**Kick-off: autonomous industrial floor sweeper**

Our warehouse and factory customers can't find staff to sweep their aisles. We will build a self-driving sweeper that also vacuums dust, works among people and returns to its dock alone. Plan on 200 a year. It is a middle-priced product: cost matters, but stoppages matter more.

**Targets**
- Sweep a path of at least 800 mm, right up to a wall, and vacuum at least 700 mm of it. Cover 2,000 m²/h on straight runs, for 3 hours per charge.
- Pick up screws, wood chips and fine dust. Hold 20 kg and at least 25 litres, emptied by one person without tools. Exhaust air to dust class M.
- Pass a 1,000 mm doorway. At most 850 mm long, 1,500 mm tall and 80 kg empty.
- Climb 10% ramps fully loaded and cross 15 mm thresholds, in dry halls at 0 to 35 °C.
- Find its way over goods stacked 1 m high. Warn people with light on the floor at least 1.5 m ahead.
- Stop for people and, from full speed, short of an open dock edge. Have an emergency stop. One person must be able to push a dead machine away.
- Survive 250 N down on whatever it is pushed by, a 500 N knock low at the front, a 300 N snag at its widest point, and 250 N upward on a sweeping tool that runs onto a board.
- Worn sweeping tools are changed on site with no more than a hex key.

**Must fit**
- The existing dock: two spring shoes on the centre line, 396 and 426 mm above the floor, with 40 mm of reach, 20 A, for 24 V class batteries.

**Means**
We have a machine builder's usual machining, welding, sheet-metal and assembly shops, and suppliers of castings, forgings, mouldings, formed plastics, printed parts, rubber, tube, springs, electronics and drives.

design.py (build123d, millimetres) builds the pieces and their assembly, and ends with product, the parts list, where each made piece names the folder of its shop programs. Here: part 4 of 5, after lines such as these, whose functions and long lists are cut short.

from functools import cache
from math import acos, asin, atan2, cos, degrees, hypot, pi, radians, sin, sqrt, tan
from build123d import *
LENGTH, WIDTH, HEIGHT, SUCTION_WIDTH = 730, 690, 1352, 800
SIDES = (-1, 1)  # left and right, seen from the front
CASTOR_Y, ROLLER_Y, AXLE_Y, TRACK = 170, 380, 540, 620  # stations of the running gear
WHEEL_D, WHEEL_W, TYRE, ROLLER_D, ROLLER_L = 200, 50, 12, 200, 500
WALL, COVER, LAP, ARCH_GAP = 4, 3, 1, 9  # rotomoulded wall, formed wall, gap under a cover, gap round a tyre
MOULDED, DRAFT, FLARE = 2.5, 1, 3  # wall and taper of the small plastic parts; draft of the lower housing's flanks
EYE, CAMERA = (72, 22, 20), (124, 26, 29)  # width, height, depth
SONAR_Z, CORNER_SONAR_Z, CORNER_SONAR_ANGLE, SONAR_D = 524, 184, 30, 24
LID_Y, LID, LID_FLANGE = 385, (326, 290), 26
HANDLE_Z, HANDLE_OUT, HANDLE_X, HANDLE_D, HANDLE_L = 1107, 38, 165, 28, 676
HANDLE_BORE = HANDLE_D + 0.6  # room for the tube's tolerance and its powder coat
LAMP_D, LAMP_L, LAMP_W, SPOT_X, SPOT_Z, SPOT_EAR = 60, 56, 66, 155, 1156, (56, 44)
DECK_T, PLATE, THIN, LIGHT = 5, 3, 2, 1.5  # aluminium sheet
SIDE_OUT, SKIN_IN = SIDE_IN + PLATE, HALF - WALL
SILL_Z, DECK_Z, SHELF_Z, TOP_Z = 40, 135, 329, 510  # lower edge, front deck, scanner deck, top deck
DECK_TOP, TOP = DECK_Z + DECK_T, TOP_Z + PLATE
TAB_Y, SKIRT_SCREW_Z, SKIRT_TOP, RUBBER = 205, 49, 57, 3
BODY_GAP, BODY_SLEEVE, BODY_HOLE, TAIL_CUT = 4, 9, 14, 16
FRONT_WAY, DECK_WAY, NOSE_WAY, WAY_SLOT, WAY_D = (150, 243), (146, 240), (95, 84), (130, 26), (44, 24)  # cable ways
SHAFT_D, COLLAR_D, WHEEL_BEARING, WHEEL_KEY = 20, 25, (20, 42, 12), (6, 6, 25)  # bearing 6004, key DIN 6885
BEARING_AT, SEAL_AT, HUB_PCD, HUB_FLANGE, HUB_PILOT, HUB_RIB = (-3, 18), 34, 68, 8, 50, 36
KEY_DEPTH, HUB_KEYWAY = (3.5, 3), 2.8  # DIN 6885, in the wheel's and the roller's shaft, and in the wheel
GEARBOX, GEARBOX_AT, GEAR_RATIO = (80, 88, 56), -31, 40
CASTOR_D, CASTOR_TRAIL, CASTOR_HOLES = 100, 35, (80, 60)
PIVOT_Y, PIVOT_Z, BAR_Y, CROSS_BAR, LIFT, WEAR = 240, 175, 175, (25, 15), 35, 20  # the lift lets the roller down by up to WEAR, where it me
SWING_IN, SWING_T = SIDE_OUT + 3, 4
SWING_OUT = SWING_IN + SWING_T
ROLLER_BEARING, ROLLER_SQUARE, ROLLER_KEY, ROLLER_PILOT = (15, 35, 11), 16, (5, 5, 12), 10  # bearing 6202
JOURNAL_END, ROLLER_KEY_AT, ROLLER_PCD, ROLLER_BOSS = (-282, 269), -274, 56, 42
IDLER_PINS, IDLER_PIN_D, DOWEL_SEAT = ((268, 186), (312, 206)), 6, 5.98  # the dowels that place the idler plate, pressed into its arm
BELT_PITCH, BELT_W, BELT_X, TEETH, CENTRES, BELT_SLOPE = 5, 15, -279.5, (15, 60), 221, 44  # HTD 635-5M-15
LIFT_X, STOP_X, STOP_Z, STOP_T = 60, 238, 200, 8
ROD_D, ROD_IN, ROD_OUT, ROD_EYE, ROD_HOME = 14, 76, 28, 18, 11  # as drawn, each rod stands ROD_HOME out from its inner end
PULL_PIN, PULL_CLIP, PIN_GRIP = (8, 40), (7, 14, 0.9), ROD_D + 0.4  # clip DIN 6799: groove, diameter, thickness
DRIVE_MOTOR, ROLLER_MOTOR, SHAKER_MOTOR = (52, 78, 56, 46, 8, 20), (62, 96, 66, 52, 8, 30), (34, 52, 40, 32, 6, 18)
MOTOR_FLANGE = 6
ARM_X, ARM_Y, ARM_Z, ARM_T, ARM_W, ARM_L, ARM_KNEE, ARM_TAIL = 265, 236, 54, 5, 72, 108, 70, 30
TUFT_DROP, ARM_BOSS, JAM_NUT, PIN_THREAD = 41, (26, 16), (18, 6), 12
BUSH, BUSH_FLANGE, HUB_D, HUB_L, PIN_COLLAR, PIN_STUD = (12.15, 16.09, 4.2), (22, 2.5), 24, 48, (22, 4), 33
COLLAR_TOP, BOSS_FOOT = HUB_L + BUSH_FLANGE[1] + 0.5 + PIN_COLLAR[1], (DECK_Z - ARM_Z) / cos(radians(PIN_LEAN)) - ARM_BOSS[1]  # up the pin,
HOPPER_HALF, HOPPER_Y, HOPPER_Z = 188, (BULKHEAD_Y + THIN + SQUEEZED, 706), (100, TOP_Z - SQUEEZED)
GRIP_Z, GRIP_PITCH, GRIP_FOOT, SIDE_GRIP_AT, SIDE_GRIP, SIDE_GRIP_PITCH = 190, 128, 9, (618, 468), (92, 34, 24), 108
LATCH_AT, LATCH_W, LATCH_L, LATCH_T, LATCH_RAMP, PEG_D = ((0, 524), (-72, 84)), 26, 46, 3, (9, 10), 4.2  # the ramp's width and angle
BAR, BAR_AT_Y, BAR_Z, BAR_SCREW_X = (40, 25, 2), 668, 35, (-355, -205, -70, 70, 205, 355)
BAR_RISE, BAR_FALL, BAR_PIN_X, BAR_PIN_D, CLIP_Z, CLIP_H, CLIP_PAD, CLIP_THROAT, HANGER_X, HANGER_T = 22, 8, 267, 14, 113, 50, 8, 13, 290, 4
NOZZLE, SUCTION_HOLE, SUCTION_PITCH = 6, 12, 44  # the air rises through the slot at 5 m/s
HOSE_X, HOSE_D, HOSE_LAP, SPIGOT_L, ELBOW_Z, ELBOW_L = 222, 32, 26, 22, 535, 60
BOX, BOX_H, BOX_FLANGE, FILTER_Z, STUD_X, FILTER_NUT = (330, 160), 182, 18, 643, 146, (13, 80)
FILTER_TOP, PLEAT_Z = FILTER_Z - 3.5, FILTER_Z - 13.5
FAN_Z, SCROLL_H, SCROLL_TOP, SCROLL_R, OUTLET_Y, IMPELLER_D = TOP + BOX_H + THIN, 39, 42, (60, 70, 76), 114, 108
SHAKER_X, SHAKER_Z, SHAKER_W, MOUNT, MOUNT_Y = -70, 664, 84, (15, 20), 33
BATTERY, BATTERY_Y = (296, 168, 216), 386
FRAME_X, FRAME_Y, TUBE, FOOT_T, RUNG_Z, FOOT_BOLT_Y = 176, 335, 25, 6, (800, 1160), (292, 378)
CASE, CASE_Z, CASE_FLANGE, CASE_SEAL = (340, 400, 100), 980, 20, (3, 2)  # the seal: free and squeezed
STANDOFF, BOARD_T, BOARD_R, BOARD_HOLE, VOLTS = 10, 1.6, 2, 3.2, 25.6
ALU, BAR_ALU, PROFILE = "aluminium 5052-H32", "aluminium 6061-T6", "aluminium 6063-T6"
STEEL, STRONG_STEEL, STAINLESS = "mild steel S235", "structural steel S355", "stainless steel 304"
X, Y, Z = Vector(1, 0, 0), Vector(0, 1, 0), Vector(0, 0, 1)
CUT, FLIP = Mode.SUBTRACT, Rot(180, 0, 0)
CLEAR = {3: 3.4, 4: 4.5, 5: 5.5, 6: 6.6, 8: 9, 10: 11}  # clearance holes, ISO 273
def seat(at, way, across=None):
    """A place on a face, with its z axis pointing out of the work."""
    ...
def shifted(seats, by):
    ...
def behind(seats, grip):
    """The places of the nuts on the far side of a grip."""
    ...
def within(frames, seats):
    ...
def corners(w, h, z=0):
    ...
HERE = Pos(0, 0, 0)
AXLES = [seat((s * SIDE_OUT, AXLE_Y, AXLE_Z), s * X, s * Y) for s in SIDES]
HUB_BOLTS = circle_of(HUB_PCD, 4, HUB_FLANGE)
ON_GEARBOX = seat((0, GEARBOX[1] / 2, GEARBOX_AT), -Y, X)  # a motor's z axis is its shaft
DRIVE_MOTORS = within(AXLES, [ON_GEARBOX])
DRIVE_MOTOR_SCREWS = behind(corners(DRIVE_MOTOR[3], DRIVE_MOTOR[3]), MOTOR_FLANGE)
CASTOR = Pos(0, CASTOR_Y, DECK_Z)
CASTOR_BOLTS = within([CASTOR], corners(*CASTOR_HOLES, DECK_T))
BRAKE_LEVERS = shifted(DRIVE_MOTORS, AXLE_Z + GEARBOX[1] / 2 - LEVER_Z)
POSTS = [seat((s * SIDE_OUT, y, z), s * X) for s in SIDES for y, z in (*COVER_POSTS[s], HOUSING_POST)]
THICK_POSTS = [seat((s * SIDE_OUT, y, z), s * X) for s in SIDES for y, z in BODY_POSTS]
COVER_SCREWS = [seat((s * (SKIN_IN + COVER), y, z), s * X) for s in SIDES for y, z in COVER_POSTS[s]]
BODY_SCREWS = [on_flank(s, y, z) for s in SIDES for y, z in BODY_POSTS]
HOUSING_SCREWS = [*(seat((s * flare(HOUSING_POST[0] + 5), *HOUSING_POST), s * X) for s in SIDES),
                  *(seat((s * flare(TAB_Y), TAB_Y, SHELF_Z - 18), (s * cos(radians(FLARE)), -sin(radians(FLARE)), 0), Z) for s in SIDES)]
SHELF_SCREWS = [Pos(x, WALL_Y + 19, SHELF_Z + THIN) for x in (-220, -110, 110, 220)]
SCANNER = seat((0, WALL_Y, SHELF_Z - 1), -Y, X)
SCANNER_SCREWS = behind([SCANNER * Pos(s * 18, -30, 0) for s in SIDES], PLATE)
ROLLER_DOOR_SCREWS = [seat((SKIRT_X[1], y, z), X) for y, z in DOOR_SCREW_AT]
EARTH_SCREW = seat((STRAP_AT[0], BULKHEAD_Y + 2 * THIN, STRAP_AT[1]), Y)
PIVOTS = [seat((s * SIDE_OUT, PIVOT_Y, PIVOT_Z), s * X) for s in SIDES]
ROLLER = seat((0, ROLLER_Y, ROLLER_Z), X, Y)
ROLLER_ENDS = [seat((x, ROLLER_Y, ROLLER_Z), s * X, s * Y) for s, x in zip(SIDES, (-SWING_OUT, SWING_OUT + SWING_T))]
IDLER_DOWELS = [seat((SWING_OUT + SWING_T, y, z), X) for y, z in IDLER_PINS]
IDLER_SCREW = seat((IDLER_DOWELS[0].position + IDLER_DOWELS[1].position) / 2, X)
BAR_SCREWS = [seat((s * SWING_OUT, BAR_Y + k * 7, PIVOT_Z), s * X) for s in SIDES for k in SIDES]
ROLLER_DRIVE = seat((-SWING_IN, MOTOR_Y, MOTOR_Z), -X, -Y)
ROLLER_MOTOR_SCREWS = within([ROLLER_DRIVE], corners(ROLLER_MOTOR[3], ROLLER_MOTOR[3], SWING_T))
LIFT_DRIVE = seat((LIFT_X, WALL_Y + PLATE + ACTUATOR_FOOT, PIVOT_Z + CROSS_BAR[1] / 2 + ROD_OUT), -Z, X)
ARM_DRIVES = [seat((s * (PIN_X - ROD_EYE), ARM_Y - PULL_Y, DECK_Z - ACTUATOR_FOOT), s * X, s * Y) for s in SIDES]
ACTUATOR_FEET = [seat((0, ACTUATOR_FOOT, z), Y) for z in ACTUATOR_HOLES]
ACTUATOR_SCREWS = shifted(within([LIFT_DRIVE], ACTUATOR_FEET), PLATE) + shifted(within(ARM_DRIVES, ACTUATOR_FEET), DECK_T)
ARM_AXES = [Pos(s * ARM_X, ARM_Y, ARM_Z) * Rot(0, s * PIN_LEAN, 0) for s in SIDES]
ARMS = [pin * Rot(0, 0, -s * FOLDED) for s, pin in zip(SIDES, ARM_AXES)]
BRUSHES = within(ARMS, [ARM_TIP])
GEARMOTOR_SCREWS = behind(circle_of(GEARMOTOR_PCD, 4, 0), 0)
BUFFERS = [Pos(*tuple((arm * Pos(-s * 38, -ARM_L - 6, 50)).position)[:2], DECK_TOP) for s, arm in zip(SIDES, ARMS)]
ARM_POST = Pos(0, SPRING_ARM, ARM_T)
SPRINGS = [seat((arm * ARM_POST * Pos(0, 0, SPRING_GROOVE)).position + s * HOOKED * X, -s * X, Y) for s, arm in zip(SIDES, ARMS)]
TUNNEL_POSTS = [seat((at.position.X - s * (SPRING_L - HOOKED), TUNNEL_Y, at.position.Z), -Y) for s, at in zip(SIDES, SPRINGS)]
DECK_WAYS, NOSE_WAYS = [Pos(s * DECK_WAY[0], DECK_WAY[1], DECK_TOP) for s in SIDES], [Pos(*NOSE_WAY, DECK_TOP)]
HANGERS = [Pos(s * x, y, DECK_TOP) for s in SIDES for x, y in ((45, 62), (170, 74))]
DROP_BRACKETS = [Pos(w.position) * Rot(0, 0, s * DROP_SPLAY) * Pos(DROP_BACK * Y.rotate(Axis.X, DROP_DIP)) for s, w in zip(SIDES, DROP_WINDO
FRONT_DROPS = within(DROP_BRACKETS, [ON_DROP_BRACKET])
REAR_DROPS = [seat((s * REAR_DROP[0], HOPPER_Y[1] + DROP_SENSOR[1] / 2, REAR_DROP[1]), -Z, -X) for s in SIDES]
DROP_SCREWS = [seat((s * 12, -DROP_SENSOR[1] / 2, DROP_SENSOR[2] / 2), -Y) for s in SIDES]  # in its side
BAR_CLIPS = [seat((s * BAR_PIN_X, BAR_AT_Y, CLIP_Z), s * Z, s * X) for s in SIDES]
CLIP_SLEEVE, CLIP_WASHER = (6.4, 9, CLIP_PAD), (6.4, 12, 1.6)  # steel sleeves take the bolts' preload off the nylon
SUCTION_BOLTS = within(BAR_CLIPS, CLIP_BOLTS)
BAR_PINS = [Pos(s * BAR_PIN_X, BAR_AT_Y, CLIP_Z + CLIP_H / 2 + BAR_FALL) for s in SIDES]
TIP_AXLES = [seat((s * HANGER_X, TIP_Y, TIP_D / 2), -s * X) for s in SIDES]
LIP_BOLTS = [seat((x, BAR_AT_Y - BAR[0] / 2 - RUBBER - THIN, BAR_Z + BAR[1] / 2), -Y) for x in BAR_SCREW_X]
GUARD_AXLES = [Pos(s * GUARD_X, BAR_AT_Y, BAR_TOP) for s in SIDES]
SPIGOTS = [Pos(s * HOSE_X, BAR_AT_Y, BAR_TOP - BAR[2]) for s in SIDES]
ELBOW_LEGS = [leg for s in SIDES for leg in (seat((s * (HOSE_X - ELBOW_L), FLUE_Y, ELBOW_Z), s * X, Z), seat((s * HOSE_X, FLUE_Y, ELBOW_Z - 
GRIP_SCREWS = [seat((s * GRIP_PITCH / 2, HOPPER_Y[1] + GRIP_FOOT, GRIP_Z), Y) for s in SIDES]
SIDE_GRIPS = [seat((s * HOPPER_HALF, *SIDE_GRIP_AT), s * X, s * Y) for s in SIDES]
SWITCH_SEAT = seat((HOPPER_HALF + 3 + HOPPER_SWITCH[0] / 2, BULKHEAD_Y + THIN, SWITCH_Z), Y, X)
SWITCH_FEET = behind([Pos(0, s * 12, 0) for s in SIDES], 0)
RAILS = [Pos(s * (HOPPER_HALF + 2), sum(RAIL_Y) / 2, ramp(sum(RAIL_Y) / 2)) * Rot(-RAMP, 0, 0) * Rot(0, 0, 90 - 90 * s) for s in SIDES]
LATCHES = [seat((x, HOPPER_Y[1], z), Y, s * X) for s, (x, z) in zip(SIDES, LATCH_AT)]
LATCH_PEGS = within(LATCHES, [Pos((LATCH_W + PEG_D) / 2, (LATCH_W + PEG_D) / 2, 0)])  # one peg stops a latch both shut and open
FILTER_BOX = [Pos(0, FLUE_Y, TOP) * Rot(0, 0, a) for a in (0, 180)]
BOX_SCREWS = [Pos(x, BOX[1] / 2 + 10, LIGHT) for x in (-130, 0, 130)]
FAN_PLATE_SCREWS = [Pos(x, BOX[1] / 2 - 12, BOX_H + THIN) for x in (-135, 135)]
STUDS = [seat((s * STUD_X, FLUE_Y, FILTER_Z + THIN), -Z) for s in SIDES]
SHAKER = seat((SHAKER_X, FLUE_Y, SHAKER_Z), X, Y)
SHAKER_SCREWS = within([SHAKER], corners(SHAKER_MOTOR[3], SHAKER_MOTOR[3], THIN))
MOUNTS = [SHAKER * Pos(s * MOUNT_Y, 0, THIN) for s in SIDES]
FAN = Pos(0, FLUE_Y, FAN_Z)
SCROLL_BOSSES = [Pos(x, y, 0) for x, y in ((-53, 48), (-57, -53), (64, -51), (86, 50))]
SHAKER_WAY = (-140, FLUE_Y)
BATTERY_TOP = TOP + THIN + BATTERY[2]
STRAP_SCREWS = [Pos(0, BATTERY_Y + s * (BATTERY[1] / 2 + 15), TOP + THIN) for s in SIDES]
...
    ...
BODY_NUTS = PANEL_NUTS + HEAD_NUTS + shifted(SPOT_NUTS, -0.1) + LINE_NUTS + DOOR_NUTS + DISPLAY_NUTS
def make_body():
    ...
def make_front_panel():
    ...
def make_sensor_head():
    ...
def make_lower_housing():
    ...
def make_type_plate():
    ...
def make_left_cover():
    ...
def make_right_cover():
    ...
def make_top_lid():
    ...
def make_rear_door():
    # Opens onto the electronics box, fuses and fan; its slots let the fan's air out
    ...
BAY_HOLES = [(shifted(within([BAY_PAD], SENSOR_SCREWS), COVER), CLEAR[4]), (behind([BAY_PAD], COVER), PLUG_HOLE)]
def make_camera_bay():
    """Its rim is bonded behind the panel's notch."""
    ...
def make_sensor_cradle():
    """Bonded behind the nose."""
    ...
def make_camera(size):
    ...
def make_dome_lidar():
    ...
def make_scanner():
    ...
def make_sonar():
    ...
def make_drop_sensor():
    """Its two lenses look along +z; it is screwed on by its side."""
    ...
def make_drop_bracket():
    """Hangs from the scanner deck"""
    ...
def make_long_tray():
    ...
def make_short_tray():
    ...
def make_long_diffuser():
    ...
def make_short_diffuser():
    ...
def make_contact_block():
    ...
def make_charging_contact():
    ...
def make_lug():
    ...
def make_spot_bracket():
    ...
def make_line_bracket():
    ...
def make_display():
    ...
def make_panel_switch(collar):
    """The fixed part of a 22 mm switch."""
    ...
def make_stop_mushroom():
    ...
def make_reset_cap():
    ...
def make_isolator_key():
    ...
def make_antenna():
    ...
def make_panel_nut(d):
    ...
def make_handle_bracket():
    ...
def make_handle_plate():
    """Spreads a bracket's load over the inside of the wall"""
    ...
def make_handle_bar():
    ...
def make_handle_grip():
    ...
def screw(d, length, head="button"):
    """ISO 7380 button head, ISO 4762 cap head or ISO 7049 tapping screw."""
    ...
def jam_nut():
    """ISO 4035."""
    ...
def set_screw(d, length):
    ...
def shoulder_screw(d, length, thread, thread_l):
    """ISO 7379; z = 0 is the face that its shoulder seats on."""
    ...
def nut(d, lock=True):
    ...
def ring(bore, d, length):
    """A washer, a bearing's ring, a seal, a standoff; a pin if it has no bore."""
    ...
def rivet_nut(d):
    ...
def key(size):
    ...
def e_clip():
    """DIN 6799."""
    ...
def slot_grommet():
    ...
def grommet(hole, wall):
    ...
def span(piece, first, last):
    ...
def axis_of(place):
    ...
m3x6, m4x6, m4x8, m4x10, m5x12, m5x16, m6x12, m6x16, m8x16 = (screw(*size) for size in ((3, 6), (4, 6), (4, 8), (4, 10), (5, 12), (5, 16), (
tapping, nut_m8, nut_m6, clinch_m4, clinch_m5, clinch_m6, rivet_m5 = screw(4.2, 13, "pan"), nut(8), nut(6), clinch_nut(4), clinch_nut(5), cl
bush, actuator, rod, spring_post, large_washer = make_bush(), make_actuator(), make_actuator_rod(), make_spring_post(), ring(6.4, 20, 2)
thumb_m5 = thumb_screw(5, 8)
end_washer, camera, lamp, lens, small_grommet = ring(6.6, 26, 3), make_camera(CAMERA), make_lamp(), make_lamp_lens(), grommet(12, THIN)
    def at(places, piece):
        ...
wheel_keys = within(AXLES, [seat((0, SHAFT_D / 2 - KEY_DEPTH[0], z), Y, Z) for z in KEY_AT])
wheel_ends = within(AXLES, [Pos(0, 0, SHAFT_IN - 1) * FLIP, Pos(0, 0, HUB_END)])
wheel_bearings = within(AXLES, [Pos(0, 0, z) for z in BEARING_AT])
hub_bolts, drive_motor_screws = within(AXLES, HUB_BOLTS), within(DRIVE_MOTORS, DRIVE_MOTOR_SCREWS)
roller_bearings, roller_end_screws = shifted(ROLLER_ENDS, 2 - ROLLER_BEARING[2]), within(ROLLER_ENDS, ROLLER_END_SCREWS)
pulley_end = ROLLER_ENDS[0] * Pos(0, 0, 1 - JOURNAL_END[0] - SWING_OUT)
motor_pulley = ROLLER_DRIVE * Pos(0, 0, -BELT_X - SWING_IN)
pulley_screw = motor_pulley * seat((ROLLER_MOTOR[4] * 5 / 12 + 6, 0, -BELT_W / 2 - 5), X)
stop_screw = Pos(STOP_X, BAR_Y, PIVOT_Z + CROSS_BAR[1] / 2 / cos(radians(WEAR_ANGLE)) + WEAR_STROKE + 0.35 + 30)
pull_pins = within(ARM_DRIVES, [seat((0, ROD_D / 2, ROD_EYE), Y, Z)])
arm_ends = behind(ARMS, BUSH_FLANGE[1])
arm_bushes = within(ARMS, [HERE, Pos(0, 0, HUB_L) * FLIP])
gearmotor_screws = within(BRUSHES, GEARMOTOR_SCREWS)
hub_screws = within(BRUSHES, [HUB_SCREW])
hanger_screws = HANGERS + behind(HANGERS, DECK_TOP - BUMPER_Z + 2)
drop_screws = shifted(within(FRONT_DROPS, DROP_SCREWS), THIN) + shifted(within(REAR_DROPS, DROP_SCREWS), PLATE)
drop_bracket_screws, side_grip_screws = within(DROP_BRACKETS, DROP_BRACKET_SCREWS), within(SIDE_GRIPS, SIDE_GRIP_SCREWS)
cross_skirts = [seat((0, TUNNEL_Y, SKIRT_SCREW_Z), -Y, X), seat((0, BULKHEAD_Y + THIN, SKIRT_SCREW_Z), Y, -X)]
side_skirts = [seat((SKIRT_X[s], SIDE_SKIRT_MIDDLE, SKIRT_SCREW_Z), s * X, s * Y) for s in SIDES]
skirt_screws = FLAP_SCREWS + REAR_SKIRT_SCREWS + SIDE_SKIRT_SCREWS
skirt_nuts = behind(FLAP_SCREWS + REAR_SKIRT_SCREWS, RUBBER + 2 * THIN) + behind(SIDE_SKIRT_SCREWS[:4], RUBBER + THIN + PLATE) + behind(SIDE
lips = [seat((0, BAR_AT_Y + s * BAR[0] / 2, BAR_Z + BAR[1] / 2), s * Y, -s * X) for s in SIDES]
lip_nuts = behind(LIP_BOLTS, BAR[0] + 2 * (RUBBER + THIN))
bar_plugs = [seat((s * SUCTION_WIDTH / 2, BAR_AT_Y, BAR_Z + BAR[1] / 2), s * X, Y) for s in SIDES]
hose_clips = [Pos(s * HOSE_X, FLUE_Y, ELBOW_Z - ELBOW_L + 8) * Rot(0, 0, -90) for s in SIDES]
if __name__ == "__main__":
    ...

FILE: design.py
    box_screws, fan_plate_screws = within(FILTER_BOX, BOX_SCREWS), within(FILTER_BOX, FAN_PLATE_SCREWS)
    scroll_screws, mount_screws = within([FAN], behind(SCROLL_BOSSES, THIN)), behind(MOUNTS, THIN) + shifted(MOUNTS, MOUNT[1] + THIN)
    eccentric = SHAKER * Pos(0, 0, 5)
    eccentric_screw = eccentric * seat((SHAKER_MOTOR[4] * 5 / 12 + 12, 0, ECCENTRIC[1] / 2), X)
    fuse_screws = within([FUSE], [Pos(0, s * 18, 9) for s in SIDES])
    case_screws, unit_screws, board_screws, case_lid_screws = (within([CASE_BACK], seats) for seats in (CASE_SCREWS, UNIT_SCREWS, BOARD_SCREWS, CASE_LID_SCREWS))
    entries, standoffs = within([CASE_BACK], ENTRIES), shifted(board_screws, -STANDOFF - BOARD_T)
    frame_nuts = shifted(case_screws, -LIGHT - 1) + shifted(LID_SCREWS, -COVER - WALL - 1)
    panel_screws, head_screws, door_screws = (shifted(seats, LAP + COVER) for seats in (PANEL_NUTS, shifted(HEAD_NUTS, 0.05), DOOR_NUTS))
    bracket_screws = shifted(SPOT_NUTS, LAP + COVER + THIN) + shifted(LINE_NUTS, LAP + THIN)
    handle_screws, handle_locks = shifted(within(HANDLE_FEET, HANDLE_SCREWS), WALL + FOOT_T), shifted(HANDLE_FEET, HANDLE_OUT + HANDLE_D - HANDLE_BORE / 2 + 6)
    sensor_screws = shifted(within([NOSE * DOME, NOSE * EYE_AT, NOSE * UP_CAMERA], SENSOR_SCREWS), MOULDED) + BAY_HOLES[0][0]
    led_boards = shifted(STRIPS, LED_Z - BOARD_T)
    led_board_screws = [board * s for board, length in zip(led_boards, STRIP_LENGTHS) for s in led_screws(length)]
    sonar_nuts = behind(SONARS[:1], COVER + 0.1) + behind(SONARS[1:], COVER + 1.4)  # they bear on the curved wall with their corners
    contacts = within([CONTACT_BASE], CONTACTS)
    contact_screws, lugs = shifted(within(contacts, CONTACT_SCREWS), COVER - 1), within(contacts, [CONTACT_TERMINAL])
    small_grommets = [LAMP_WAYS[0] * Pos(0, 0, LAP + COVER), *LAMP_WAYS[1:], Pos(*SHAKER_WAY, FAN_Z)]

    assembly = Compound(children=[
        HERE * make_side_plate(),  # Side plate-1
        HERE * make_hatch_side_plate(),  # Hatch side plate-1
        HERE * make_tunnel(),  # Tunnel-1
        HERE * make_bulkhead(),  # Bulkhead-1
        HERE * make_front_deck(),  # Front deck-1
        HERE * make_front_wall(),  # Front wall-1
        HERE * make_top_deck(),  # Top deck-1
        HERE * make_rear_beam(),  # Rear beam-1
        *at(RAILS, make_hopper_rail()),  # Hopper rail
        *at([pin * Pos(0, 0, BOSS_FOOT) * Rot(0, 0, 90 - 90 * s) for s, pin in zip(SIDES, ARM_AXES)], make_arm_boss()),  # Arm boss
        *at(POSTS, make_cover_post()),  # Cover post
        *at(THICK_POSTS, make_body_post()),  # Body post
        Pos(STOP_X, BAR_Y, STOP_Z) * make_stop_tab(),  # Stop tab-1
        Pos(0, BATTERY_Y, TOP) * make_battery_tray(),  # Battery tray-1
        HERE * make_scanner_deck(),  # Scanner deck-1
        *at(SHELF_SCREWS, m5x12),  # Deck screw
        *at(behind(SHELF_SCREWS, THIN + PLATE) + behind(HOUSING_SCREWS[2:], COVER + THIN) + behind(TUNNEL_POSTS, THIN) + behind([EARTH_SCREW], 2 * THIN) + behind(ROLLER_DOOR_SCREWS, LIGHT + PLATE), clinch_m5),  # Clinch nut M5
        *at(behind(SUCTION_BOLTS, CLIP_PAD + PLATE) + behind(STRAP_SCREWS, THIN + PLATE), clinch_m6),  # Clinch nut M6
        *at(DECK_WAYS, grommet(WAY_D[0], DECK_T)),  # Large grommet
        *at(NOSE_WAYS, grommet(WAY_D[1], DECK_T)),  # Grommet
        *at([Pos(s * FRONT_WAY[0], FRONT_WAY[1], SHELF_Z + THIN) for s in SIDES], slot_grommet()),  # Slot grommet

        *at(AXLES, make_hub_housing()),  # Hub housing
        *at(wheel_bearings, ring(27, *WHEEL_BEARING[1:])),  # Wheel bearing outer ring
        *at(wheel_bearings, ring(WHEEL_BEARING[0], 27, WHEEL_BEARING[2])),  # Wheel bearing inner ring
        *at(shifted(AXLES, BEARING_AT[0] + WHEEL_BEARING[2]), make_bearing_spacer()),  # Bearing spacer
        *at(shifted(AXLES, SEAL_AT), ring(COLLAR_D, WHEEL_BEARING[1], 7)),  # Lip seal
        *at(AXLES, make_wheel_shaft()),  # Wheel shaft
        *at(wheel_keys, key(WHEEL_KEY)),  # Wheel key
        *at(within(AXLES, [Rot(0, 0, 90)]), make_wheel_rim()),  # Wheel rim
        *at(AXLES, make_tyre()),  # Tyre
        *at(wheel_ends, end_washer),  # Shaft washer
        *at(shifted(wheel_ends, 3), m6x16),  # Shaft screw
        *at(hub_bolts, screw(6, 20, "cap")),  # Hub bolt
        *at(AXLES, make_gearbox()),  # Gearbox
        *at(AXLES, make_gearbox_output()),  # Gearbox output
        *at(DRIVE_MOTORS, make_gearbox_input()),  # Gearbox input
        *at(DRIVE_MOTORS, make_stator(DRIVE_MOTOR, CLEAR[4])),  # Drive stator
        *at(DRIVE_MOTORS, make_rotor(DRIVE_MOTOR, 50)),  # Drive rotor
        *at(shifted(DRIVE_MOTORS, -DRIVE_MOTOR[1]), make_motor_tail(52, 32)),  # Brake
        *at(BRAKE_LEVERS, make_brake_lever()),  # Brake lever
        *at(shifted(DRIVE_MOTORS, -DRIVE_MOTOR[1] - 32), make_motor_tail(44, 22)),  # Encoder
        *at(drive_motor_screws, screw(4, 12, "cap")),  # Drive motor screw
        CASTOR * make_castor_plate(),  # Castor plate-1
        CASTOR * make_castor_fork(),  # Castor fork-1
        seat((0, CASTOR_Y + CASTOR_TRAIL, CASTOR_D / 2), X) * make_castor_wheel(),  # Castor wheel-1
        *at(CASTOR_BOLTS, screw(8, 20)),  # Castor bolt
        *at(behind(CASTOR_BOLTS, DECK_T + PLATE), nut_m8),  # Castor nut
        *at(TIP_AXLES, ring(8.4, 16, 1.6)),  # Anti-tip washer
        *at(shifted(TIP_AXLES, 1.8), make_anti_tip_roller()),  # Anti-tip roller
        *at(shifted(TIP_AXLES, 1.6), shoulder_screw(10, 20, 8, 13)),  # Anti-tip axle
        *at(behind(TIP_AXLES, HANGER_T), nut(8, lock=False)),  # Anti-tip nut

        HERE * make_drive_arm(),  # Drive arm-1
        HERE * make_idler_arm(),  # Idler arm-1
        *at(shifted(IDLER_DOWELS, -2 * SWING_T), ring(0, IDLER_PIN_D + 0.01, 10)),  # Idler dowel
        HERE * make_idler_plate(),  # Idler plate-1
        HERE * make_roller_door(),  # Roller door-1
        *at([IDLER_SCREW, *ROLLER_DOOR_SCREWS], thumb_m5),  # Thumb screw
        Pos(0, BAR_Y, PIVOT_Z) * make_cross_bar(),  # Cross bar-1
        *at(BAR_SCREWS, m5x16),  # Cross bar screw
        *at(behind(PIVOTS, SIDE_OUT - SWING_OUT) + arm_bushes, bush),  # Bush
        *at(PIVOTS, ring(10.5, 20, 2)),  # Pivot washer
        *at(shifted(PIVOTS, 2), shoulder_screw(12, 8, 10, 16)),  # Pivot screw
        *at(behind(PIVOTS, PLATE), nut(10)),  # Pivot nut
        *at(ROLLER_ENDS, make_roller_housing()),  # Roller housing
        *at(roller_end_screws, m4x8),  # Roller housing screw
        *at(roller_bearings, ring(21.4, *ROLLER_BEARING[1:])),  # Roller bearing outer ring
        *at(roller_bearings, ring(ROLLER_BEARING[0], 21.4, ROLLER_BEARING[2])),  # Roller bearing inner ring
        ROLLER * make_roller_shaft(),  # Roller shaft-1
        ROLLER * FLIP * Pos(0, 0, ROLLER_L / 2) * make_string_guard(),  # String guard-1
        ROLLER * Pos(0, 0, ROLLER_L / 2) * make_idler_hub(),  # Idler hub-1
        *at([ROLLER * Rot(0, 0, a) for a in (90, -90)], make_roller_shell()),  # Roller shell
        ROLLER * seat((0, ROLLER_BEARING[0] / 2 - KEY_DEPTH[1], ROLLER_KEY_AT), Y, Z) * key(ROLLER_KEY),  # Roller key-1
        ROLLER_ENDS[0] * Pos(0, 0, -BELT_X - SWING_OUT) * make_roller_pulley(),  # Roller pulley-1
        pulley_end * ring(5.3, 20, 2),  # Pulley washer-1
        pulley_end * Pos(0, 0, 2) * m5x12,  # Pulley screw-1
        ROLLER_DRIVE * make_stator(ROLLER_MOTOR, 5),  # Roller stator-1
        ROLLER_DRIVE * make_rotor(ROLLER_MOTOR),  # Roller rotor-1
        *at(ROLLER_MOTOR_SCREWS, screw(5, 10)),  # Roller motor screw
        motor_pulley * make_motor_pulley(),  # Motor pulley-1
        pulley_screw * set_screw(4, 6),  # Pulley set screw-1
        HERE * make_belt(),  # Belt-1
        stop_screw * screw(6, 30, "cap"),  # Stop screw-1
        Pos(STOP_X, BAR_Y, STOP_Z + STOP_T) * nut(6, lock=False),  # Stop nut-1
        LIFT_DRIVE * actuator,  # Lift actuator-1
        LIFT_DRIVE * Pos(0, 0, -ROD_IN) * rod,  # Lift rod-1
        *at(ARM_DRIVES, actuator),  # Arm actuator
        *at(shifted(ARM_DRIVES, -ROD_IN), rod),  # Arm rod
        *at(ACTUATOR_SCREWS, m5x12),  # Actuator screw
        *at(pull_pins, make_pull_pin()),  # Pull pin
        *at(shifted(pull_pins, -PIN_GRIP - PULL_CLIP[2]), e_clip()),  # Pin clip

        *at(ARMS, make_side_arm()),  # Side arm
        *at(ARMS, make_arm_hub()),  # Arm hub
        *at(shifted(ARM_AXES, COLLAR_TOP), make_arm_pin()),  # Arm pin
        *at(behind(ARM_AXES, -BOSS_FOOT), jam_nut()),  # Arm pin nut
        *at(arm_ends, end_washer),  # Arm washer
        *at(shifted(arm_ends, 3), m6x16),  # Arm screw
        *at(within(ARMS, [ARM_POST]) + TUNNEL_POSTS, spring_post),  # Spring post
        *at(SPRINGS, make_arm_spring()),  # Arm spring
        *at(shifted(BRUSHES, ARM_T), make_gearmotor()),  # Gearmotor
        *at(shifted(BRUSHES, ARM_T), make_gearmotor_shaft()),  # Gearmotor shaft
        *at(gearmotor_screws, m4x10),  # Gearmotor screw
        *at(BRUSHES, make_brush_hub()),  # Brush hub
        *at(hub_screws, set_screw(5, 8)),  # Hub set screw
        *at(BRUSHES, make_side_brush()),  # Side brush
        *at(shifted(BUFFERS, -DECK_T), make_buffer()),  # Buffer
        *at(BUFFERS, m5x12),  # Buffer screw

        cross_skirts[0] * make_front_flap(),  # Front flap-1
        cross_skirts[1] * make_rear_skirt(),  # Rear skirt-1
        *at(side_skirts, make_side_skirt()),  # Side skirt
        *at(shifted(cross_skirts, RUBBER), make_cross_strip()),  # Cross strip
        HERE * make_belt_guard(),  # Belt guard-1
        side_skirts[1] * Pos(0, 0, RUBBER) * make_side_strip(),  # Side strip-1
        *at(skirt_screws, m4x10),  # Skirt screw
        *at(skirt_nuts, clinch_m4),  # Skirt nut
        HERE * make_bumper_plate(),  # Bumper plate-1
        HERE * make_bumper_edge(),  # Bumper edge-1
        *at(shifted(HANGERS, -DECK_T), make_bumper_hanger()),  # Bumper hanger
        *at(hanger_screws, m8x16),  # Hanger screw
        *at(FRONT_DROPS + REAR_DROPS, make_drop_sensor()),  # Drop sensor
        *at(drop_screws, screw(3, 8)),  # Drop sensor screw
        *at(DROP_BRACKETS, make_drop_bracket()),  # Drop bracket
        *at(drop_bracket_screws, m4x8),  # Drop bracket screw
        *at(behind(drop_bracket_screws, 2 * THIN), clinch_m4),  # Drop bracket nut
        HERE * make_earth_strap(),  # Earth strap-1
        EARTH_SCREW * screw(5, 8),  # Earth screw-1
        HERE * make_suction_bar(),  # Suction bar-1
        *at(SPIGOTS, make_hose_spigot()),  # Hose spigot
        *at([seat((s * SUCTION_WIDTH / 2, BAR_AT_Y, (BAR_Z + 1) / 2), s * X, Y) for s in SIDES], make_end_seal()),  # End seal
        *at([Pos(0, BAR_AT_Y + s * (NOZZLE + LINER[1]) / 2, BAR_Z - LINER[2] / 2) for s in SIDES], make_nozzle_liner()),  # Nozzle liner
        *at([Pos(s * (HANGER_X + HANGER_T / 2), 0, 0) for s in SIDES], make_bar_hanger()),  # Bar hanger
        *at(BAR_PINS, make_bar_pin()),  # Bar pin
        *at(BAR_PINS, large_washer),  # Bar pin washer
        *at(shifted(BAR_PINS, 2), m6x16),  # Bar pin screw
        *at(BAR_CLIPS, make_bar_clip()),  # Bar clip
        *at(shifted(SUCTION_BOLTS, -CLIP_PAD), ring(*CLIP_SLEEVE)),  # Clip sleeve
        *at(SUCTION_BOLTS, ring(*CLIP_WASHER)),  # Clip washer
        *at(shifted(SUCTION_BOLTS, CLIP_WASHER[2]), screw(6, 20)),  # Bar bolt
        *at(bar_plugs, make_bar_plug()),  # Bar plug
        *at(lips, make_suction_lip()),  # Suction lip
        *at(shifted(lips, RUBBER), make_lip_strip()),  # Lip strip
        *at(LIP_BOLTS, screw(4, 55, "cap")),  # Lip bolt
        *at(lip_nuts, nut(4)),  # Lip nut
        *at(GUARD_AXLES, rivet_nut(8)),  # Guard nut
        *at(shifted(GUARD_AXLES, 1), make_guard_roller()),  # Guard roller
        *at(shifted(GUARD_AXLES, 1), shoulder_screw(10, 25, 8, 13)),  # Guard axle
        *at([Pos(s * HOSE_X, 0, 0) for s in SIDES], make_hose()),  # Hose
        *at(hose_clips, make_hose_clip()),  # Hose clip

        HERE * make_hopper(),  # Hopper-1
        HERE * make_hopper_back(),  # Hopper back-1
        PARTITION * make_hopper_partition(),  # Hopper partition-1
        HERE * make_mouth_gasket(),  # Mouth gasket-1
        HERE * make_flue_gasket(),  # Flue gasket-1
        seat((0, HOPPER_Y[1], GRIP_Z), Y, X) * make_hopper_grip(),  # Hopper grip-1
        *at(behind(GRIP_SCREWS, GRIP_FOOT + LIGHT), clinch_m6),  # Grip nut
        *at(GRIP_SCREWS, screw(6, 16, "cap")),  # Grip screw
        *at(SIDE_GRIPS, make_side_grip()),  # Side grip
        *at(side_grip_screws, m4x8),  # Side grip screw
        *at(behind(side_grip_screws, THIN + LIGHT), clinch_m4),  # Side grip nut
        SWITCH_SEAT * make_hopper_switch(),  # Hopper switch-1
        *at(shifted(within([SWITCH_SEAT], SWITCH_FEET), THIN), m4x8),  # Hopper switch screw
        *at(LATCHES, make_latch()),  # Latch
        *at(shifted(LATCHES, LATCH_T), ring(6.4, 12, 0.5)),  # Wave washer
        *at(shifted(LATCHES, LATCH_T + 0.6), m6x16),  # Latch screw
        *at(behind(LATCHES, PLATE), nut_m6),  # Latch nut
        *at(shifted(LATCH_PEGS, -PLATE), ring(3, PEG_D, 8)),  # Latch peg
        *at(ELBOW_LEGS, make_elbow_leg()),  # Elbow leg
        *at(FILTER_BOX, make_filter_box_half()),  # Filter box half
        *at(box_screws + fan_plate_screws, m4x8),  # Filter box screw
        *at(behind(box_screws, LIGHT + PLATE) + behind(fan_plate_screws, THIN + LIGHT), clinch_m4),  # Filter box nut
        HERE * make_filter_plate(),  # Filter plate-1
        *at(STUDS, ring(0, 5, 25)),  # Filter stud
        HERE * make_filter(),  # Filter-1
        HERE * make_filter_gasket(),  # Filter gasket-1
        *at(shifted(STUDS, THIN + FILTER_Z - FILTER_TOP + 8), make_filter_nut()),  # Filter nut
        HERE * make_shaker_stand(),  # Shaker stand-1
        *at(MOUNTS, make_rubber_mount()),  # Rubber mount
        *at(mount_screws, m4x6),  # Mount screw
        HERE * make_shaker_bracket(),  # Shaker bracket-1
        SHAKER * make_stator(SHAKER_MOTOR, 3),  # Shaker stator-1
        SHAKER * make_rotor(SHAKER_MOTOR),  # Shaker rotor-1
        *at(SHAKER_SCREWS, m3x6),  # Shaker screw
        eccentric * make_eccentric(),  # Eccentric-1
        eccentric_screw * set_screw(4, 12),  # Eccentric screw-1
        FAN * make_fan_plate(),  # Fan plate-1
        FAN * make_fan_scroll(),  # Fan scroll-1
        FAN * make_impeller(),  # Impeller-1
        *at(scroll_screws, m4x8),  # Scroll screw

        Pos(0, BATTERY_Y, TOP + THIN) * make_battery(),  # Battery-1
        Pos(0, BATTERY_Y, TOP) * make_battery_strap(),  # Battery strap-1
        Pos(0, BATTERY_Y, BATTERY_TOP + THIN) * make_strap_pad(),  # Strap pad-1
        *at(STRAP_SCREWS, m6x12),  # Strap screw
        FUSE * make_fuse_holder(),  # Main fuse-1
        *at(fuse_screws, screw(4, 12)),  # Fuse screw
        *at(behind(fuse_screws, 9 + THIN), clinch_m4),  # Fuse nut
        *at([Pos(s * FRAME_X, FRAME_Y, TOP) for s in SIDES], make_frame_foot()),  # Frame foot
        *at([Pos(s * FRAME_X, FRAME_Y, RAIL_Z - POST_L / 2) for s in SIDES], make_frame_post()),  # Frame post
        *at([seat((0, FRAME_Y, z), X, -Z) for z in RUNG_Z], make_frame_rung()),  # Frame rung
        *at([seat((s * FRAME_X, LID_Y, RAIL_Z + TUBE / 2), Y, -X) for s in SIDES], make_frame_rail()),  # Frame rail
        *at(frame_nuts, rivet_m5),  # Frame rivet nut

        *at(FOOT_BOLTS, screw(8, 20, "cap")),  # Foot bolt
        *at(behind(FOOT_BOLTS, FOOT_T + PLATE), nut_m8),  # Foot nut
        CASE_BACK * make_electronics_box(),  # Electronics box-1
        *at(case_screws, m5x12),  # Box screw
        CASE_BACK * Pos(0, 0, CASE[2] - THIN) * make_box_rim(),  # Box rim-1
        CASE_BACK * Pos(0, 0, CASE[2]) * make_box_gasket(),  # Box gasket-1
        CASE_BACK * Pos(0, 0, CASE[2] + CASE_SEAL[1]) * make_box_lid(),  # Box lid-1
        *at(case_lid_screws, m4x8),  # Box lid screw
        *at(behind(case_lid_screws, LIGHT + CASE_SEAL[1] + THIN), clinch_m4),  # Box lid nut
        *at(entries, make_cable_entry()),  # Cable entry
        CASE_BACK * UNIT_AT["Computer"][0] * make_unit("Computer"),  # Computer-1
        *at(within([CASE_BACK], UNIT_AT["Contactor"]), make_unit("Contactor")),  # Contactor
        CASE_BACK * UNIT_AT["Precharge resistor"][0] * make_unit("Precharge resistor"),  # Precharge resistor-1
        CASE_BACK * UNIT_AT["Safety relay"][0] * make_unit("Safety relay"),  # Safety relay-1
        CASE_BACK * UNIT_AT["Traction driver"][0] * make_unit("Traction driver"),  # Traction driver-1
        *at(within([CASE_BACK], UNIT_AT["Motor driver"]), make_unit("Motor driver")),  # Motor driver
        *at(unit_screws, m4x8),  # Unit screw
        CASE_BACK * BOARD_AT["Controller"] * make_controller_board(),  # Controller board-1
        CASE_BACK * BOARD_AT["Distribution"] * make_distribution_board(),  # Distribution board-1
        *at(standoffs, ring(3, PEG_D, STANDOFF)),  # Standoff
        *at(board_screws, m3x6),  # Board screw

        HERE * make_body(),  # Body-1
        *at(BODY_NUTS, rivet_m5),  # Body rivet nut
        *at(shifted(BODY_SCREWS, -WALL - BODY_GAP), ring(5.3, BODY_SLEEVE, WALL + BODY_GAP)),  # Body sleeve
        *at(BODY_SCREWS, ring(5.3, 25, 1.5)),  # Body washer
        *at(shifted(BODY_SCREWS, 1.5), screw(5, 20)),  # Body screw
        HERE * make_front_panel(),  # Front panel-1
        *at(panel_screws, m5x12),  # Panel screw
        HERE * make_sensor_head(),  # Sensor head-1
        *at(head_screws, m5x12),  # Head screw
        HERE * make_lower_housing(),  # Lower housing-1
        *at(HOUSING_SCREWS, screw(5, 10)),  # Housing screw
        SCOOP * make_type_plate(),  # Type plate-1
        HERE * make_left_cover(),  # Left cover-1
        HERE * make_right_cover(),  # Right cover-1
        *at(COVER_SCREWS, m5x12),  # Cover screw
        HERE * make_top_lid(),  # Top lid-1
        *at(LID_SCREWS, m5x16),  # Lid screw
        HERE * make_rear_door(),  # Rear door-1
        *at(door_screws, m5x12),  # Door screw
        HERE * make_camera_bay(),  # Camera bay-1
        NOSE * make_sensor_cradle(),  # Sensor cradle-1
        NOSE * DOME * make_dome_lidar(),  # Dome lidar-1
        NOSE * EYE_AT * make_camera(EYE),  # Colour camera-1
        *at([NOSE * UP_CAMERA, BAY_PAD], camera),  # Depth camera
        *at(sensor_screws, m4x8),  # Sensor screw
        SCANNER * make_scanner(),  # Safety scanner-1
        *at(SCANNER_SCREWS, m4x8),  # Scanner screw
        *at(SONARS, make_sonar()),  # Sonar
        *at(sonar_nuts, make_panel_nut(SONAR_D)),  # Sonar nut
        STRIPS[0] * make_long_tray(),  # Long tray-1
        *at(STRIPS[1:], make_short_tray()),  # Short tray
        STRIPS[0] * make_long_diffuser(),  # Long diffuser-1
        *at(STRIPS[1:], make_short_diffuser()),  # Short diffuser
        led_boards[0] * make_long_led_board(),  # Long LED board-1
        *at(led_boards[1:], make_short_led_board()),  # Short LED board
        *at(led_board_screws, screw(2.9, 9.5, "pan")),  # LED board screw
        CONTACT_BASE * make_contact_block(),  # Contact block-1
        *at(CONTACT_BLOCK_SCREWS, tapping),  # Contact block screw
        *at(contacts, make_charging_contact()),  # Charging contact
        *at(contact_screws, m4x8),  # Contact screw
        *at(lugs, make_lug()),  # Lug
        *at(shifted(lugs, 1), m4x6),  # Lug screw
        LAMP_BRACKETS[0] * make_spot_bracket(),  # Spot bracket-1
        *at(LAMP_BRACKETS[1:], make_line_bracket()),  # Line bracket
        *at(bracket_screws, m5x16),  # Bracket screw
        LAMPS[0] * lamp,  # Spot lamp-1
        LAMPS[0] * lens,  # Spot lens-1
        *at(LAMPS[1:], lamp),  # Line lamp
        *at(LAMPS[1:], lens),  # Line lens
        *at(LAMP_SCREWS, m6x12),  # Lamp screw
        *at(small_grommets, small_grommet),  # Small grommet
        CONSOLE * make_display(),  # Display-1
        *at(shifted(DISPLAY_NUTS, LAP + 5), m5x16),  # Display screw
        *at([STOP_BUTTON, FRONT_STOP], make_panel_switch(60)),  # Stop button
        *at([STOP_BUTTON, FRONT_STOP], make_stop_mushroom()),  # Stop mushroom
        ISOLATOR * make_panel_switch(44),  # Isolator-1
        ISOLATOR * make_isolator_key(),  # Isolator key-1
        RESET_BUTTON * make_panel_switch(32),  # Reset button-1
        RESET_BUTTON * make_reset_cap(),  # Reset cap-1
        *at(behind([STOP_BUTTON, ISOLATOR, RESET_BUTTON], WALL) + behind([FRONT_STOP], COVER + 0.1), make_panel_nut(22)),  # Switch nut
        ANTENNA * make_antenna(),  # Antenna-1
        behind([ANTENNA], WALL)[0] * make_panel_nut(12),  # Antenna nut-1
        *at(HANDLE_FEET, make_handle_bracket()),  # Handle bracket
        *at(shifted(HANDLE_FEET, -WALL), make_handle_plate()),  # Handle plate
        *at(handle_screws, screw(6, 20)),  # Handle screw
        *at(handle_locks, set_screw(6, 6)),  # Handle set screw
        HANDLE * make_handle_bar(),  # Handle bar-1
        *at([HANDLE * turn * Pos(0, 0, HANDLE_L / 2) for turn in (FLIP, HERE)], make_handle_grip()),  # Handle grip
    ])

    GREY, DARK, BLACK, NAVY = "#6a6a76 plastic", "#4b4956 plastic", "#141418 plastic", "#0e1630 plastic"
    made = {
        (ALU, "black paint"): ["Side plate", "Hatch side plate", "Roller door", "Tunnel", "Bulkhead", "Front deck", "Front wall", "Top deck", "Rear beam", "Hopper rail", "Battery tray", "Scanner deck", "Bar hanger",
                               "Electronics box", "Box rim", "Box lid"],
        (BAR_ALU, "black paint"): ["Cover post", "Body post", "Stop tab", "Arm boss", "Bar pin", "Handle bracket"],
        (PROFILE, "black paint"): ["Hose spigot", "Suction bar", "Handle bar"],
        (ALU, "aluminium"): ["Filter box half", "Filter plate", "Shaker bracket", "Shaker stand", "Fan plate", "Battery strap", "Frame foot", "Handle plate", "Type plate",
                             "Hopper", "Hopper back", "Hopper partition", "Drop bracket"],
        (BAR_ALU, "aluminium"): ["Hub housing", "Cross bar", "Roller housing", "String guard", "Brush hub", "Bumper hanger", "Filter nut"],
        (PROFILE, "aluminium"): ["Frame post", "Frame rung", "Frame rail", "Elbow leg"],
        ("steel C45", "blackened steel"): ["Wheel shaft", "Roller shaft", "Idler hub", "Arm pin", "Bearing spacer"],
        (STEEL, "zinc steel"): ["Drive arm", "Idler arm", "Idler plate", "Arm hub", "Eccentric"],
        (STEEL, "black paint"): ["Bumper plate"],
        (STRONG_STEEL, "zinc steel"): ["Side arm"],
        (STRONG_STEEL, "black paint"): ["Spot bracket", "Line bracket"],
        (STAINLESS, "stainless steel"): ["Cross strip", "Side strip", "Lip strip", "Belt guard", "Latch"],
        ("spring steel", "blackened steel"): ["Arm spring"],
        ("copper", "nickel"): ["Charging contact"],
        ("acetal (POM)", "white plastic"): ["Bush"],
        ("acetal (POM)", "#26242c plastic"): ["Guard roller", "Anti-tip roller"],
        ("rubber NR", "black rubber"): ["Front flap", "Rear skirt", "Side skirt", "Suction lip"],
        ("foam", "black rubber"): ["Mouth gasket", "Flue gasket", "Filter gasket", "Box gasket", "End seal", "Nozzle liner", "Strap pad"],
        ("HDPE", GREY): ["Body"],
        ("ABS", GREY): ["Top lid"],
        ("ABS", "#5e5c6a plastic"): ["Sensor head"],
        ("ABS", DARK): ["Lower housing", "Left cover", "Right cover", "Rear door", "Camera bay"],
        ("ABS", NAVY): ["Front panel"],
        ("ABS", BLACK): ["Sensor cradle"],
        ("PA12", BLACK): ["Long tray", "Short tray", "Contact block", "Bar clip"],
        ("acrylic", "#a8e0ff plastic"): ["Long diffuser", "Short diffuser"],
        ("FR4", "green plastic"): ["Controller board", "Distribution board", "Long LED board", "Short LED board"],
    }
    standard = {
        "ISO7380 M3x6": ["Shaker screw", "Board screw"], "ISO7380 M3x8": ["Drop sensor screw"],
        "ISO7380 M4x6": ["Mount screw", "Lug screw"], "ISO7380 M4x8": ["Roller housing screw", "Filter box screw", "Box lid screw", "Unit screw", "Sensor screw", "Scanner screw", "Contact screw",
                                                                   "Scroll screw", "Drop bracket screw", "Side grip screw", "Hopper switch screw"],
        "ISO7380 M4x10": ["Gearmotor screw", "Skirt screw"], "ISO7380 M4x12": ["Fuse screw"], "ISO7380 M5x8": ["Earth screw"], "ISO7380 M5x10": ["Roller motor screw", "Housing screw"],
        "ISO7380 M5x12": ["Deck screw", "Pulley screw", "Actuator screw", "Buffer screw", "Box screw", "Panel screw", "Head screw", "Cover screw", "Door screw"],
        "ISO7380 M5x16": ["Cross bar screw", "Lid screw", "Bracket screw", "Display screw"], "ISO7380 M5x20": ["Body screw"],
        "ISO7380 M6x12": ["Strap screw", "Lamp screw"], "ISO7380 M6x16": ["Shaft screw", "Arm screw", "Latch screw", "Bar pin screw"], "ISO7380 M6x20": ["Handle screw", "Bar bolt"],
        "ISO7380 M8x16": ["Hanger screw"], "ISO7380 M8x20": ["Castor bolt"],
        "ISO4762 M4x12": ["Drive motor screw"], "ISO4762 M4x55": ["Lip bolt"], "ISO4762 M6x16": ["Grip screw"], "ISO4762 M6x20": ["Hub bolt"], "ISO4762 M6x30": ["Stop screw"], "ISO4762 M8x20": ["Foot bolt"],
        "ISO4026 M4x6": ["Pulley set screw"], "ISO4026 M4x12": ["Eccentric screw"], "ISO4026 M5x8": ["Hub set screw"], "ISO4026 M6x6": ["Handle set screw"],
        "TAPPING 4.2x13": ["Contact block screw"], "TAPPING 2.9x9.5": ["LED board screw"],
        "ISO10511 M4": ["Lip nut"], "ISO7040 M6": ["Latch nut"], "ISO7040 M8": ["Castor nut", "Foot nut"], "ISO7040 M10": ["Pivot nut"],
        "ISO4032 M6": ["Stop nut"], "ISO4032 M8": ["Anti-tip nut"], "ISO7089 M6": ["Clip washer"], "DIN137 M6": ["Wave washer"], "DIN6799 7": ["Pin clip"], "STUD M5x25": ["Filter stud"], "STANDOFF M3x8": ["Latch peg"], "STANDOFF M3x10": ["Standoff"],
        "CLINCH M4": ["Skirt nut", "Filter box nut", "Fuse nut", "Box lid nut", "Drop bracket nut", "Side grip nut"], "CLINCH M5": ["Clinch nut M5"], "CLINCH M6": ["Clinch nut M6", "Grip nut"],
    }

    def thread(seats, d, length, male=False, pitch=None):
        pitch = pitch or {3: 0.5, 4: 0.7, 5: 0.8, 6: 1, 8: 1.25, 10: 1.5, 12: 1.75}[d]
        return [{"male": male, "d": d, "pitch": pitch, "from": list(s.position), "to": list((s * Pos(0, 0, -length)).position)} for s in seats]

    def unit(name, finish, grams, material="mild steel S235", threads=(), **more):
        return {"bought": name, "finish": finish, "material": material, "grams": grams, **({"threads": threads} if threads else {}), **more}

    def flange(motor):
        return corners(motor[3], motor[3])

    GEARING, TRACTION = f"right-angle reducer, hypoid gearbox {GEAR_RATIO}:1, bore 20", "brushless motor 24 V 100 W 3000 rpm with spring-applied brake 0.25 N m, hand release and 1024-count encoder"
    DRIVE_WHEEL, RESET = "drive wheel 200 x 50, polyurethane on aluminium, bore 20 H7 with keyway", "reset push button 22 mm, one NO contact"
    ROLLER_UNIT, FAN_UNIT, SHAKER_UNIT = "brushless motor 24 V 180 W 3000 rpm with Hall sensors", "radial blower with brushless motor 24 V 150 W 12000 rpm, 160 m3/h at 1.2 kPa", "DC motor 24 V 15 W 3000 rpm"
    LINEAR, GEARMOTOR, SWIVEL = "self-locking screw actuator 24 V 15 W 300 N 10 mm/s, stroke 60, guided rod, two adjustable end switches", "DC gear motor 24 V 30 W 30:1, 100 rpm", "swivel castor 100 mm, 60 kg, plate 80 x 60"
    SPOT, LINE, E_STOP, MAIN_SWITCH = "blue LED spot lamp 24 V 6 W", "red LED line lamp 24 V 6 W", "emergency stop button 22 mm, two NC contacts", "battery isolator switch 24 V 100 A"
    lamp_threads = thread([seat((s * LAMP_W / 2, 0, 0), s * X) for s in SIDES], 6, 12)
    pieces = {name: {"folder": name.lower().replace(" ", "_").replace("-", "_"), "material": material, "finish": finish} for (material, finish), kinds in made.items() for name in kinds}
    pieces["Arm pin"]["threads"] = thread([Pos(0, 0, PIN_STUD)], PIN_THREAD, PIN_STUD - 3, male=True)
    pieces["Arm boss"]["threads"] = thread([FLIP], PIN_THREAD, ARM_BOSS[1])
    pieces |= {name: {"bought": size} for size, kinds in standard.items() for name in kinds}
    for name in ("Panel screw", "Head screw", "Housing screw", "Cover screw", "Door screw", "Lid screw", "Bracket screw", "Lamp screw", "Display screw"):
        pieces[name]["finish"] = "blackened steel"
    pieces |= {name: unit(label, "aluminium" if "driver" in name else "#3c3c40 plastic", grams, BAR_ALU, thread(UNIT_FEET[name], 4, 8)) for name, label, grams in (
        ("Computer", "fanless navigation computer 12 V 25 W with Wi-Fi and LTE", 550), ("Contactor", "DC contactor 24 V 80 A with mirror contact, coil 4 W", 190), ("Precharge resistor", "wirewound resistor 22 ohm in an aluminium case", 30),
        ("Safety relay", "configurable safety relay 24 V 3 W, PL e: contact, OSSD and 8k2 edge inputs, two encoder inputs, reset, contactor feedback, field switching", 200),
        ("Traction driver", "dual brushless driver 24 V 2 x 15 A, CAN, with brake outputs and both encoders' signals looped through", 280), ("Motor driver", "brushless driver 24 V 15 A, CAN, soft start", 140))}
    pieces |= {
        "Large grommet": unit("grommet for a 44 mm hole", "black rubber", 5, "rubber EPDM"), "Grommet": unit("grommet for a 24 mm hole", "black rubber", 2, "rubber EPDM"),
        "Slot grommet": unit("edge grommet for a 130 x 26 slot", "black rubber", 6, "rubber EPDM"),
        "Small grommet": unit("grommet for a 12 mm hole", "black rubber", 1, "rubber EPDM"), "Cable entry": unit("split cable entry plate for leads with plugs, 26 ways, IP54", "#8a8a8a rubber", 60, "TPE"),
        "Lip seal": unit("radial shaft seal 25 x 42 x 7", "black rubber", 10, "rubber NBR"),
        "Wheel key": unit("parallel key DIN 6885 6 x 6 x 25", "steel", 7, "steel C45"), "Roller key": unit("parallel key DIN 6885 5 x 5 x 12", "steel", 3, "steel C45"),
        "Shaft washer": unit("washer 6.6 x 26 x 3", "zinc steel", 12), "Arm washer": unit("washer 6.6 x 26 x 3", "zinc steel", 12), "Pulley washer": unit("washer 5.3 x 20 x 2", "zinc steel", 5), "Body washer": unit("washer 5.3 x 25 x 1.5", "blackened steel", 5.5),
        "Bar pin washer": unit("washer 6.4 x 20 x 2", "zinc steel", 4.4), "Pull pin": unit("clevis pin 8 x 40 with groove, hardened and tempered", "blackened steel", 19, "alloy steel 42CrMo4"),
        "Pivot washer": unit("hardened washer 10.5 x 20 x 2, 300 HV", "zinc steel", 3.6, "steel C45"), "Anti-tip washer": unit("hardened washer 8.4 x 16 x 1.6, 300 HV", "zinc steel", 1.8, "steel C45"),
        "Body sleeve": unit("spacer sleeve 5.3 x 9 x 8", "zinc steel", 2.6), "Clip sleeve": unit("spacer sleeve 6.4 x 9 x 8", "zinc steel", 2), "Idler dowel": unit("dowel pin ISO 8734 6 m6 x 10", "steel", 2.2, "bearing steel 100Cr6"),
        "Thumb screw": unit("knurled thumb screw DIN 464 M5 x 8", "zinc steel", 15, threads=thread([HERE], 5, 8, True)), "Arm pin nut": unit("thin nut ISO 4035 M12", "zinc steel", 8, threads=thread([FLIP], PIN_THREAD, JAM_NUT[1])),
        "Wheel rim": unit(DRIVE_WHEEL, "aluminium", 720, "aluminium A356"), "Tyre": unit(DRIVE_WHEEL, "#77777c rubber", 410, "TPU"),
        "Earth strap": unit("antistatic drag strap of conductive rubber, with eyelet", "black rubber", 8, "rubber NR"),
        "Spring post": unit("post for tension springs, M5", "zinc steel", 5, "steel C45", thread([HERE], 5, ARM_T, True)), "Lug": unit("right-angle ring terminal M4, 4 mm2", "nickel", 2, "copper"),
        "Rubber mount": unit("rubber mount 15 x 20, M4 at both ends", "black rubber", 7, "rubber NR", thread(MOUNT_THREADS, 4, 6)),
        **{f"{use} bearing {part} ring": unit(f"BEARING {size}-2RS", "steel", grams, "bearing steel 100Cr6") for use, size, masses in (("Wheel", 6004, (42, 27)), ("Roller", 6202, (28, 17))) for part, grams in zip(("outer", "inner"), masses)},
        "Gearbox": unit(GEARING, "aluminium", 780, "aluminium A380", thread(shifted(HUB_BOLTS, -HUB_FLANGE - PLATE), 6, 12) + thread(shifted(within([ON_GEARBOX], DRIVE_MOTOR_SCREWS), -MOTOR_FLANGE), 4, 9)),
        "Gearbox output": unit(GEARING, "steel", 150), "Gearbox input": unit(GEARING, "steel", 45),
        "Drive stator": unit(TRACTION, "black paint", 600), "Drive rotor": unit(TRACTION, "steel", 200), "Brake": unit(TRACTION, "zinc steel", 250), "Brake lever": unit(TRACTION, "red paint", 35),
        "Encoder": unit(TRACTION, "black plastic", 40, "PC"),
        "Castor plate": unit(SWIVEL, "zinc steel", 230), "Castor fork": unit(SWIVEL, "zinc steel", 260), "Castor wheel": unit(SWIVEL, "#77777c rubber", 160, "PA6"),
        "Anti-tip axle": unit("shoulder screw ISO 7379 10 x 20, M8", "blackened steel", 26, threads=thread([HERE], 8, 13, True)),
        "Guard axle": unit("shoulder screw ISO 7379 10 x 25, M8", "blackened steel", 29, threads=thread([HERE], 8, 13, True)),
        "Pivot screw": unit("shoulder screw ISO 7379 12 x 8, M10", "blackened steel", 32, threads=thread([HERE], 10, 16, True)),
        "Roller shell": unit("roller brush half shell 200 x 500, dovetailed, polypropylene bristles", "#2a2a2e plastic", 650, "PP"),
        "Side brush": unit("snap-on side brush 250, polypropylene bristles", "#101014 plastic", 220, "PP"),
        "Roller pulley": unit("timing pulley HTD 5M, 60 teeth, bore 15 with keyway", "aluminium", 230, BAR_ALU),
        "Motor pulley": unit("timing pulley HTD 5M, 15 teeth, bore 8", "aluminium", 20, BAR_ALU, thread([seat((10, 0, -BELT_W / 2 - 5), X)], 4, 6)),
        "Belt": unit("timing belt HTD 635-5M-15", "black rubber", 38, "rubber CR"),
        "Roller stator": unit(ROLLER_UNIT, "black paint", 900, threads=thread(flange(ROLLER_MOTOR), 5, MOTOR_FLANGE)), "Roller rotor": unit(ROLLER_UNIT, "steel", 300),
        "Fan scroll": unit(FAN_UNIT, "black plastic", 480, "PA6-GF30", thread(behind(SCROLL_BOSSES, 0), 4, 9)), "Impeller": unit(FAN_UNIT, "white plastic", 170, "PA6-GF30"),
        "Shaker stator": unit(SHAKER_UNIT, "zinc steel", 130, threads=thread(flange(SHAKER_MOTOR), 3, MOTOR_FLANGE)), "Shaker rotor": unit(SHAKER_UNIT, "steel", 50),
        **{name: unit(LINEAR, "aluminium", 380, BAR_ALU, thread(ACTUATOR_FEET, 5, 12)) for name in ("Lift actuator", "Arm actuator")},
        **{name: unit(LINEAR, "stainless steel", 60, STAINLESS) for name in ("Lift rod", "Arm rod")},
        "Gearmotor": unit(GEARMOTOR, "black paint", 420, threads=thread(GEARMOTOR_SCREWS, 4, 9)), "Gearmotor shaft": unit(GEARMOTOR, "steel", 110),
        "Buffer": unit("rubber buffer 20 x 30, M5", "black rubber", 14, "rubber NR", thread([HERE], 5, 12)),
        "Bumper edge": unit("safety contact edge 22 x 30, two-wire, 8k2", "#101014 rubber", 330, "rubber EPDM"),
        "Drop sensor": unit("infrared time-of-flight drop sensor 5 V, range 1 m, with a floating contact that opens at an edge or without power", "black plastic", 10, "ABS", thread(DROP_SCREWS, 3, 9)),
        "Hopper switch": unit("inductive safety switch 24 V, 40 x 40, flush, range 20 mm on steel and 8 mm on aluminium, two OSSD outputs", "yellow plastic", 130, "PBT-GF30", thread(SWITCH_FEET, 4, 8)),
        "Bar plug": unit("tube plug 40 x 25", "black plastic", 5, "LDPE"),
        "Hose": unit("antistatic stretch hose for 32 mm spigots", "#3a3a3e rubber", 140, "TPU"), "Hose clip": unit("worm-drive hose clip 32-50", "stainless steel", 15, STAINLESS),
        "Guard nut": unit("blind rivet nut M8", "zinc steel", 5, threads=thread([Pos(0, 0, 1)], 8, 16)),
        **{name: unit("blind rivet nut M5", "zinc steel", 2, threads=thread([Pos(0, 0, 1)], 5, 12)) for name in ("Frame rivet nut", "Body rivet nut")},
        "Hopper grip": unit("bow handle, 128 centres, for M6 from the front", "black plastic", 45, "PA6-GF30"), "Side grip": unit("recessed grip 92 x 34", "black plastic", 32, "PA6-GF30"),
        "Filter": unit("pleated polyester filter cassette 1.5 m2, antistatic, dust class M", "#e8e4d8 plastic", 600, "PET"),
        "Battery": unit("LiFePO4 battery 25.6 V 60 Ah with protection board, thermistor and CAN", "#24407a plastic", 12500, "ABS"),
        "Main fuse": unit("MIDI fuse 50 A in its holder", "black plastic", 45, "PA6"),
        "Dome lidar": unit("3D dome lidar 12 V 7 W, Ethernet", "#08080e plastic", 265, BAR_ALU, thread(SENSOR_SCREWS, 4, 8)),
        "Colour camera": unit("colour camera 5 V 1 W, USB", "#08080e plastic", 40, BAR_ALU, thread(SENSOR_SCREWS, 4, 8)),
        "Depth camera": unit("stereo depth camera 5 V 3 W, USB", "#08080e plastic", 110, BAR_ALU, thread(SENSOR_SCREWS, 4, 8)),
        "Safety scanner": unit("planar laser scanner 270 degrees, 24 V 4 W, Ethernet, safety outputs and switched fields", "#08080e plastic", 150, "PC", thread(behind([Pos(s * 18, -30, 0) for s in SIDES], 0), 4, 8)),
        "Sonar": unit("ultrasonic sensor 5 V, M24 x 1.5", "#9a98a4 plastic", 18, "ABS", thread([HERE], SONAR_D, 25, True, 1.5)),
        "Sonar nut": unit("panel nut M24 x 1.5", "black plastic", 3, "PA6", thread([Pos(0, 0, 5)], SONAR_D, 5, pitch=1.5)),
        "Spot lamp": unit(SPOT, "#141830 paint", 150, "aluminium A380", lamp_threads), "Spot lens": unit(SPOT, "#b4c8ff plastic", 20, "PC"),
        "Line lamp": unit(LINE, "black paint", 150, "aluminium A380", lamp_threads), "Line lens": unit(LINE, "#c01818 plastic", 20, "PC"),
        "Display": unit("touch display 7 inch, 12 V 5 W", "#08080e plastic", 380, "PC"),
        "Stop button": unit(E_STOP, "yellow plastic", 45, "PA6", thread([HERE], 22, 16, True, 1.5)), "Stop mushroom": unit(E_STOP, "red plastic", 12, "PA6"),
        "Isolator": unit(MAIN_SWITCH, "black plastic", 80, "PA6", thread([HERE], 22, 16, True, 1.5)), "Isolator key": unit(MAIN_SWITCH, "red plastic", 10, "PA6"),
        "Reset button": unit(RESET, "black plastic", 25, "PA6", thread([HERE], 22, 16, True, 1.5)), "Reset cap": unit(RESET, "blue plastic", 3, "PA6"),
        "Switch nut": unit("panel nut M22 x 1.5", "black plastic", 3, "PA6", thread([Pos(0, 0, 5)], 22, 5, pitch=1.5)),
        "Antenna": unit("puck antenna, Wi-Fi and LTE", "black plastic", 45, "ASA", thread([HERE], 12, 16, True, 1)), "Antenna nut": unit("panel nut M12 x 1", "nickel", 5, "brass C360", thread([Pos(0, 0, 5)], 12, 5, pitch=1)),
        "Handle grip": unit("handle grip, bore 28", "black rubber", 55, "TPE"),
    }

    NAMED = ("left", "right")
    bodies = {"chassis": ["Side plate-1"]}
    joints, stops, couples, followers, springs, drives = [], [], [], [], [], []

    def joint(name, kind, on, place, copies, **more):
        bodies[name] = copies
        joints.append({"name": name, "type": kind, "on": on, "moves": name, "at": list(place.position), "axis": list(more.pop("axis", axis_of(place))), **more})

    def drive(name, by, rated, peak, speed, brake=False):
        drives.append({"joint": name, "by": by, "rated": rated, "peak": peak, "speed": speed, "brake": brake})

    paired = ("Hose spigot", "End seal", "Nozzle liner", "Bar hanger", "Bar pin", "Bar pin washer", "Bar pin screw", "Bar plug", "Suction lip", "Lip strip", "Guard nut", "Guard axle", "Anti-tip washer", "Anti-tip axle", "Anti-tip nut")
    joint("suction bar", "slide", "chassis", Pos(0, BAR_AT_Y, CLIP_Z), ["Suction bar-1", *span("Lip bolt", 1, 6), *span("Lip nut", 1, 6), *(name for piece in paired for name in span(piece, 1, 2))],
          range=[-BAR_FALL, BAR_RISE], holds_by="load")  # the floor carries it
    stops += [{"joint": "suction bar", "at": -BAR_FALL, "between": ["Bar pin washer-1", "Bar clip-1"]}, {"joint": "suction bar", "at": BAR_RISE, "between": ["Suction bar-1", "Side plate-1"]}]
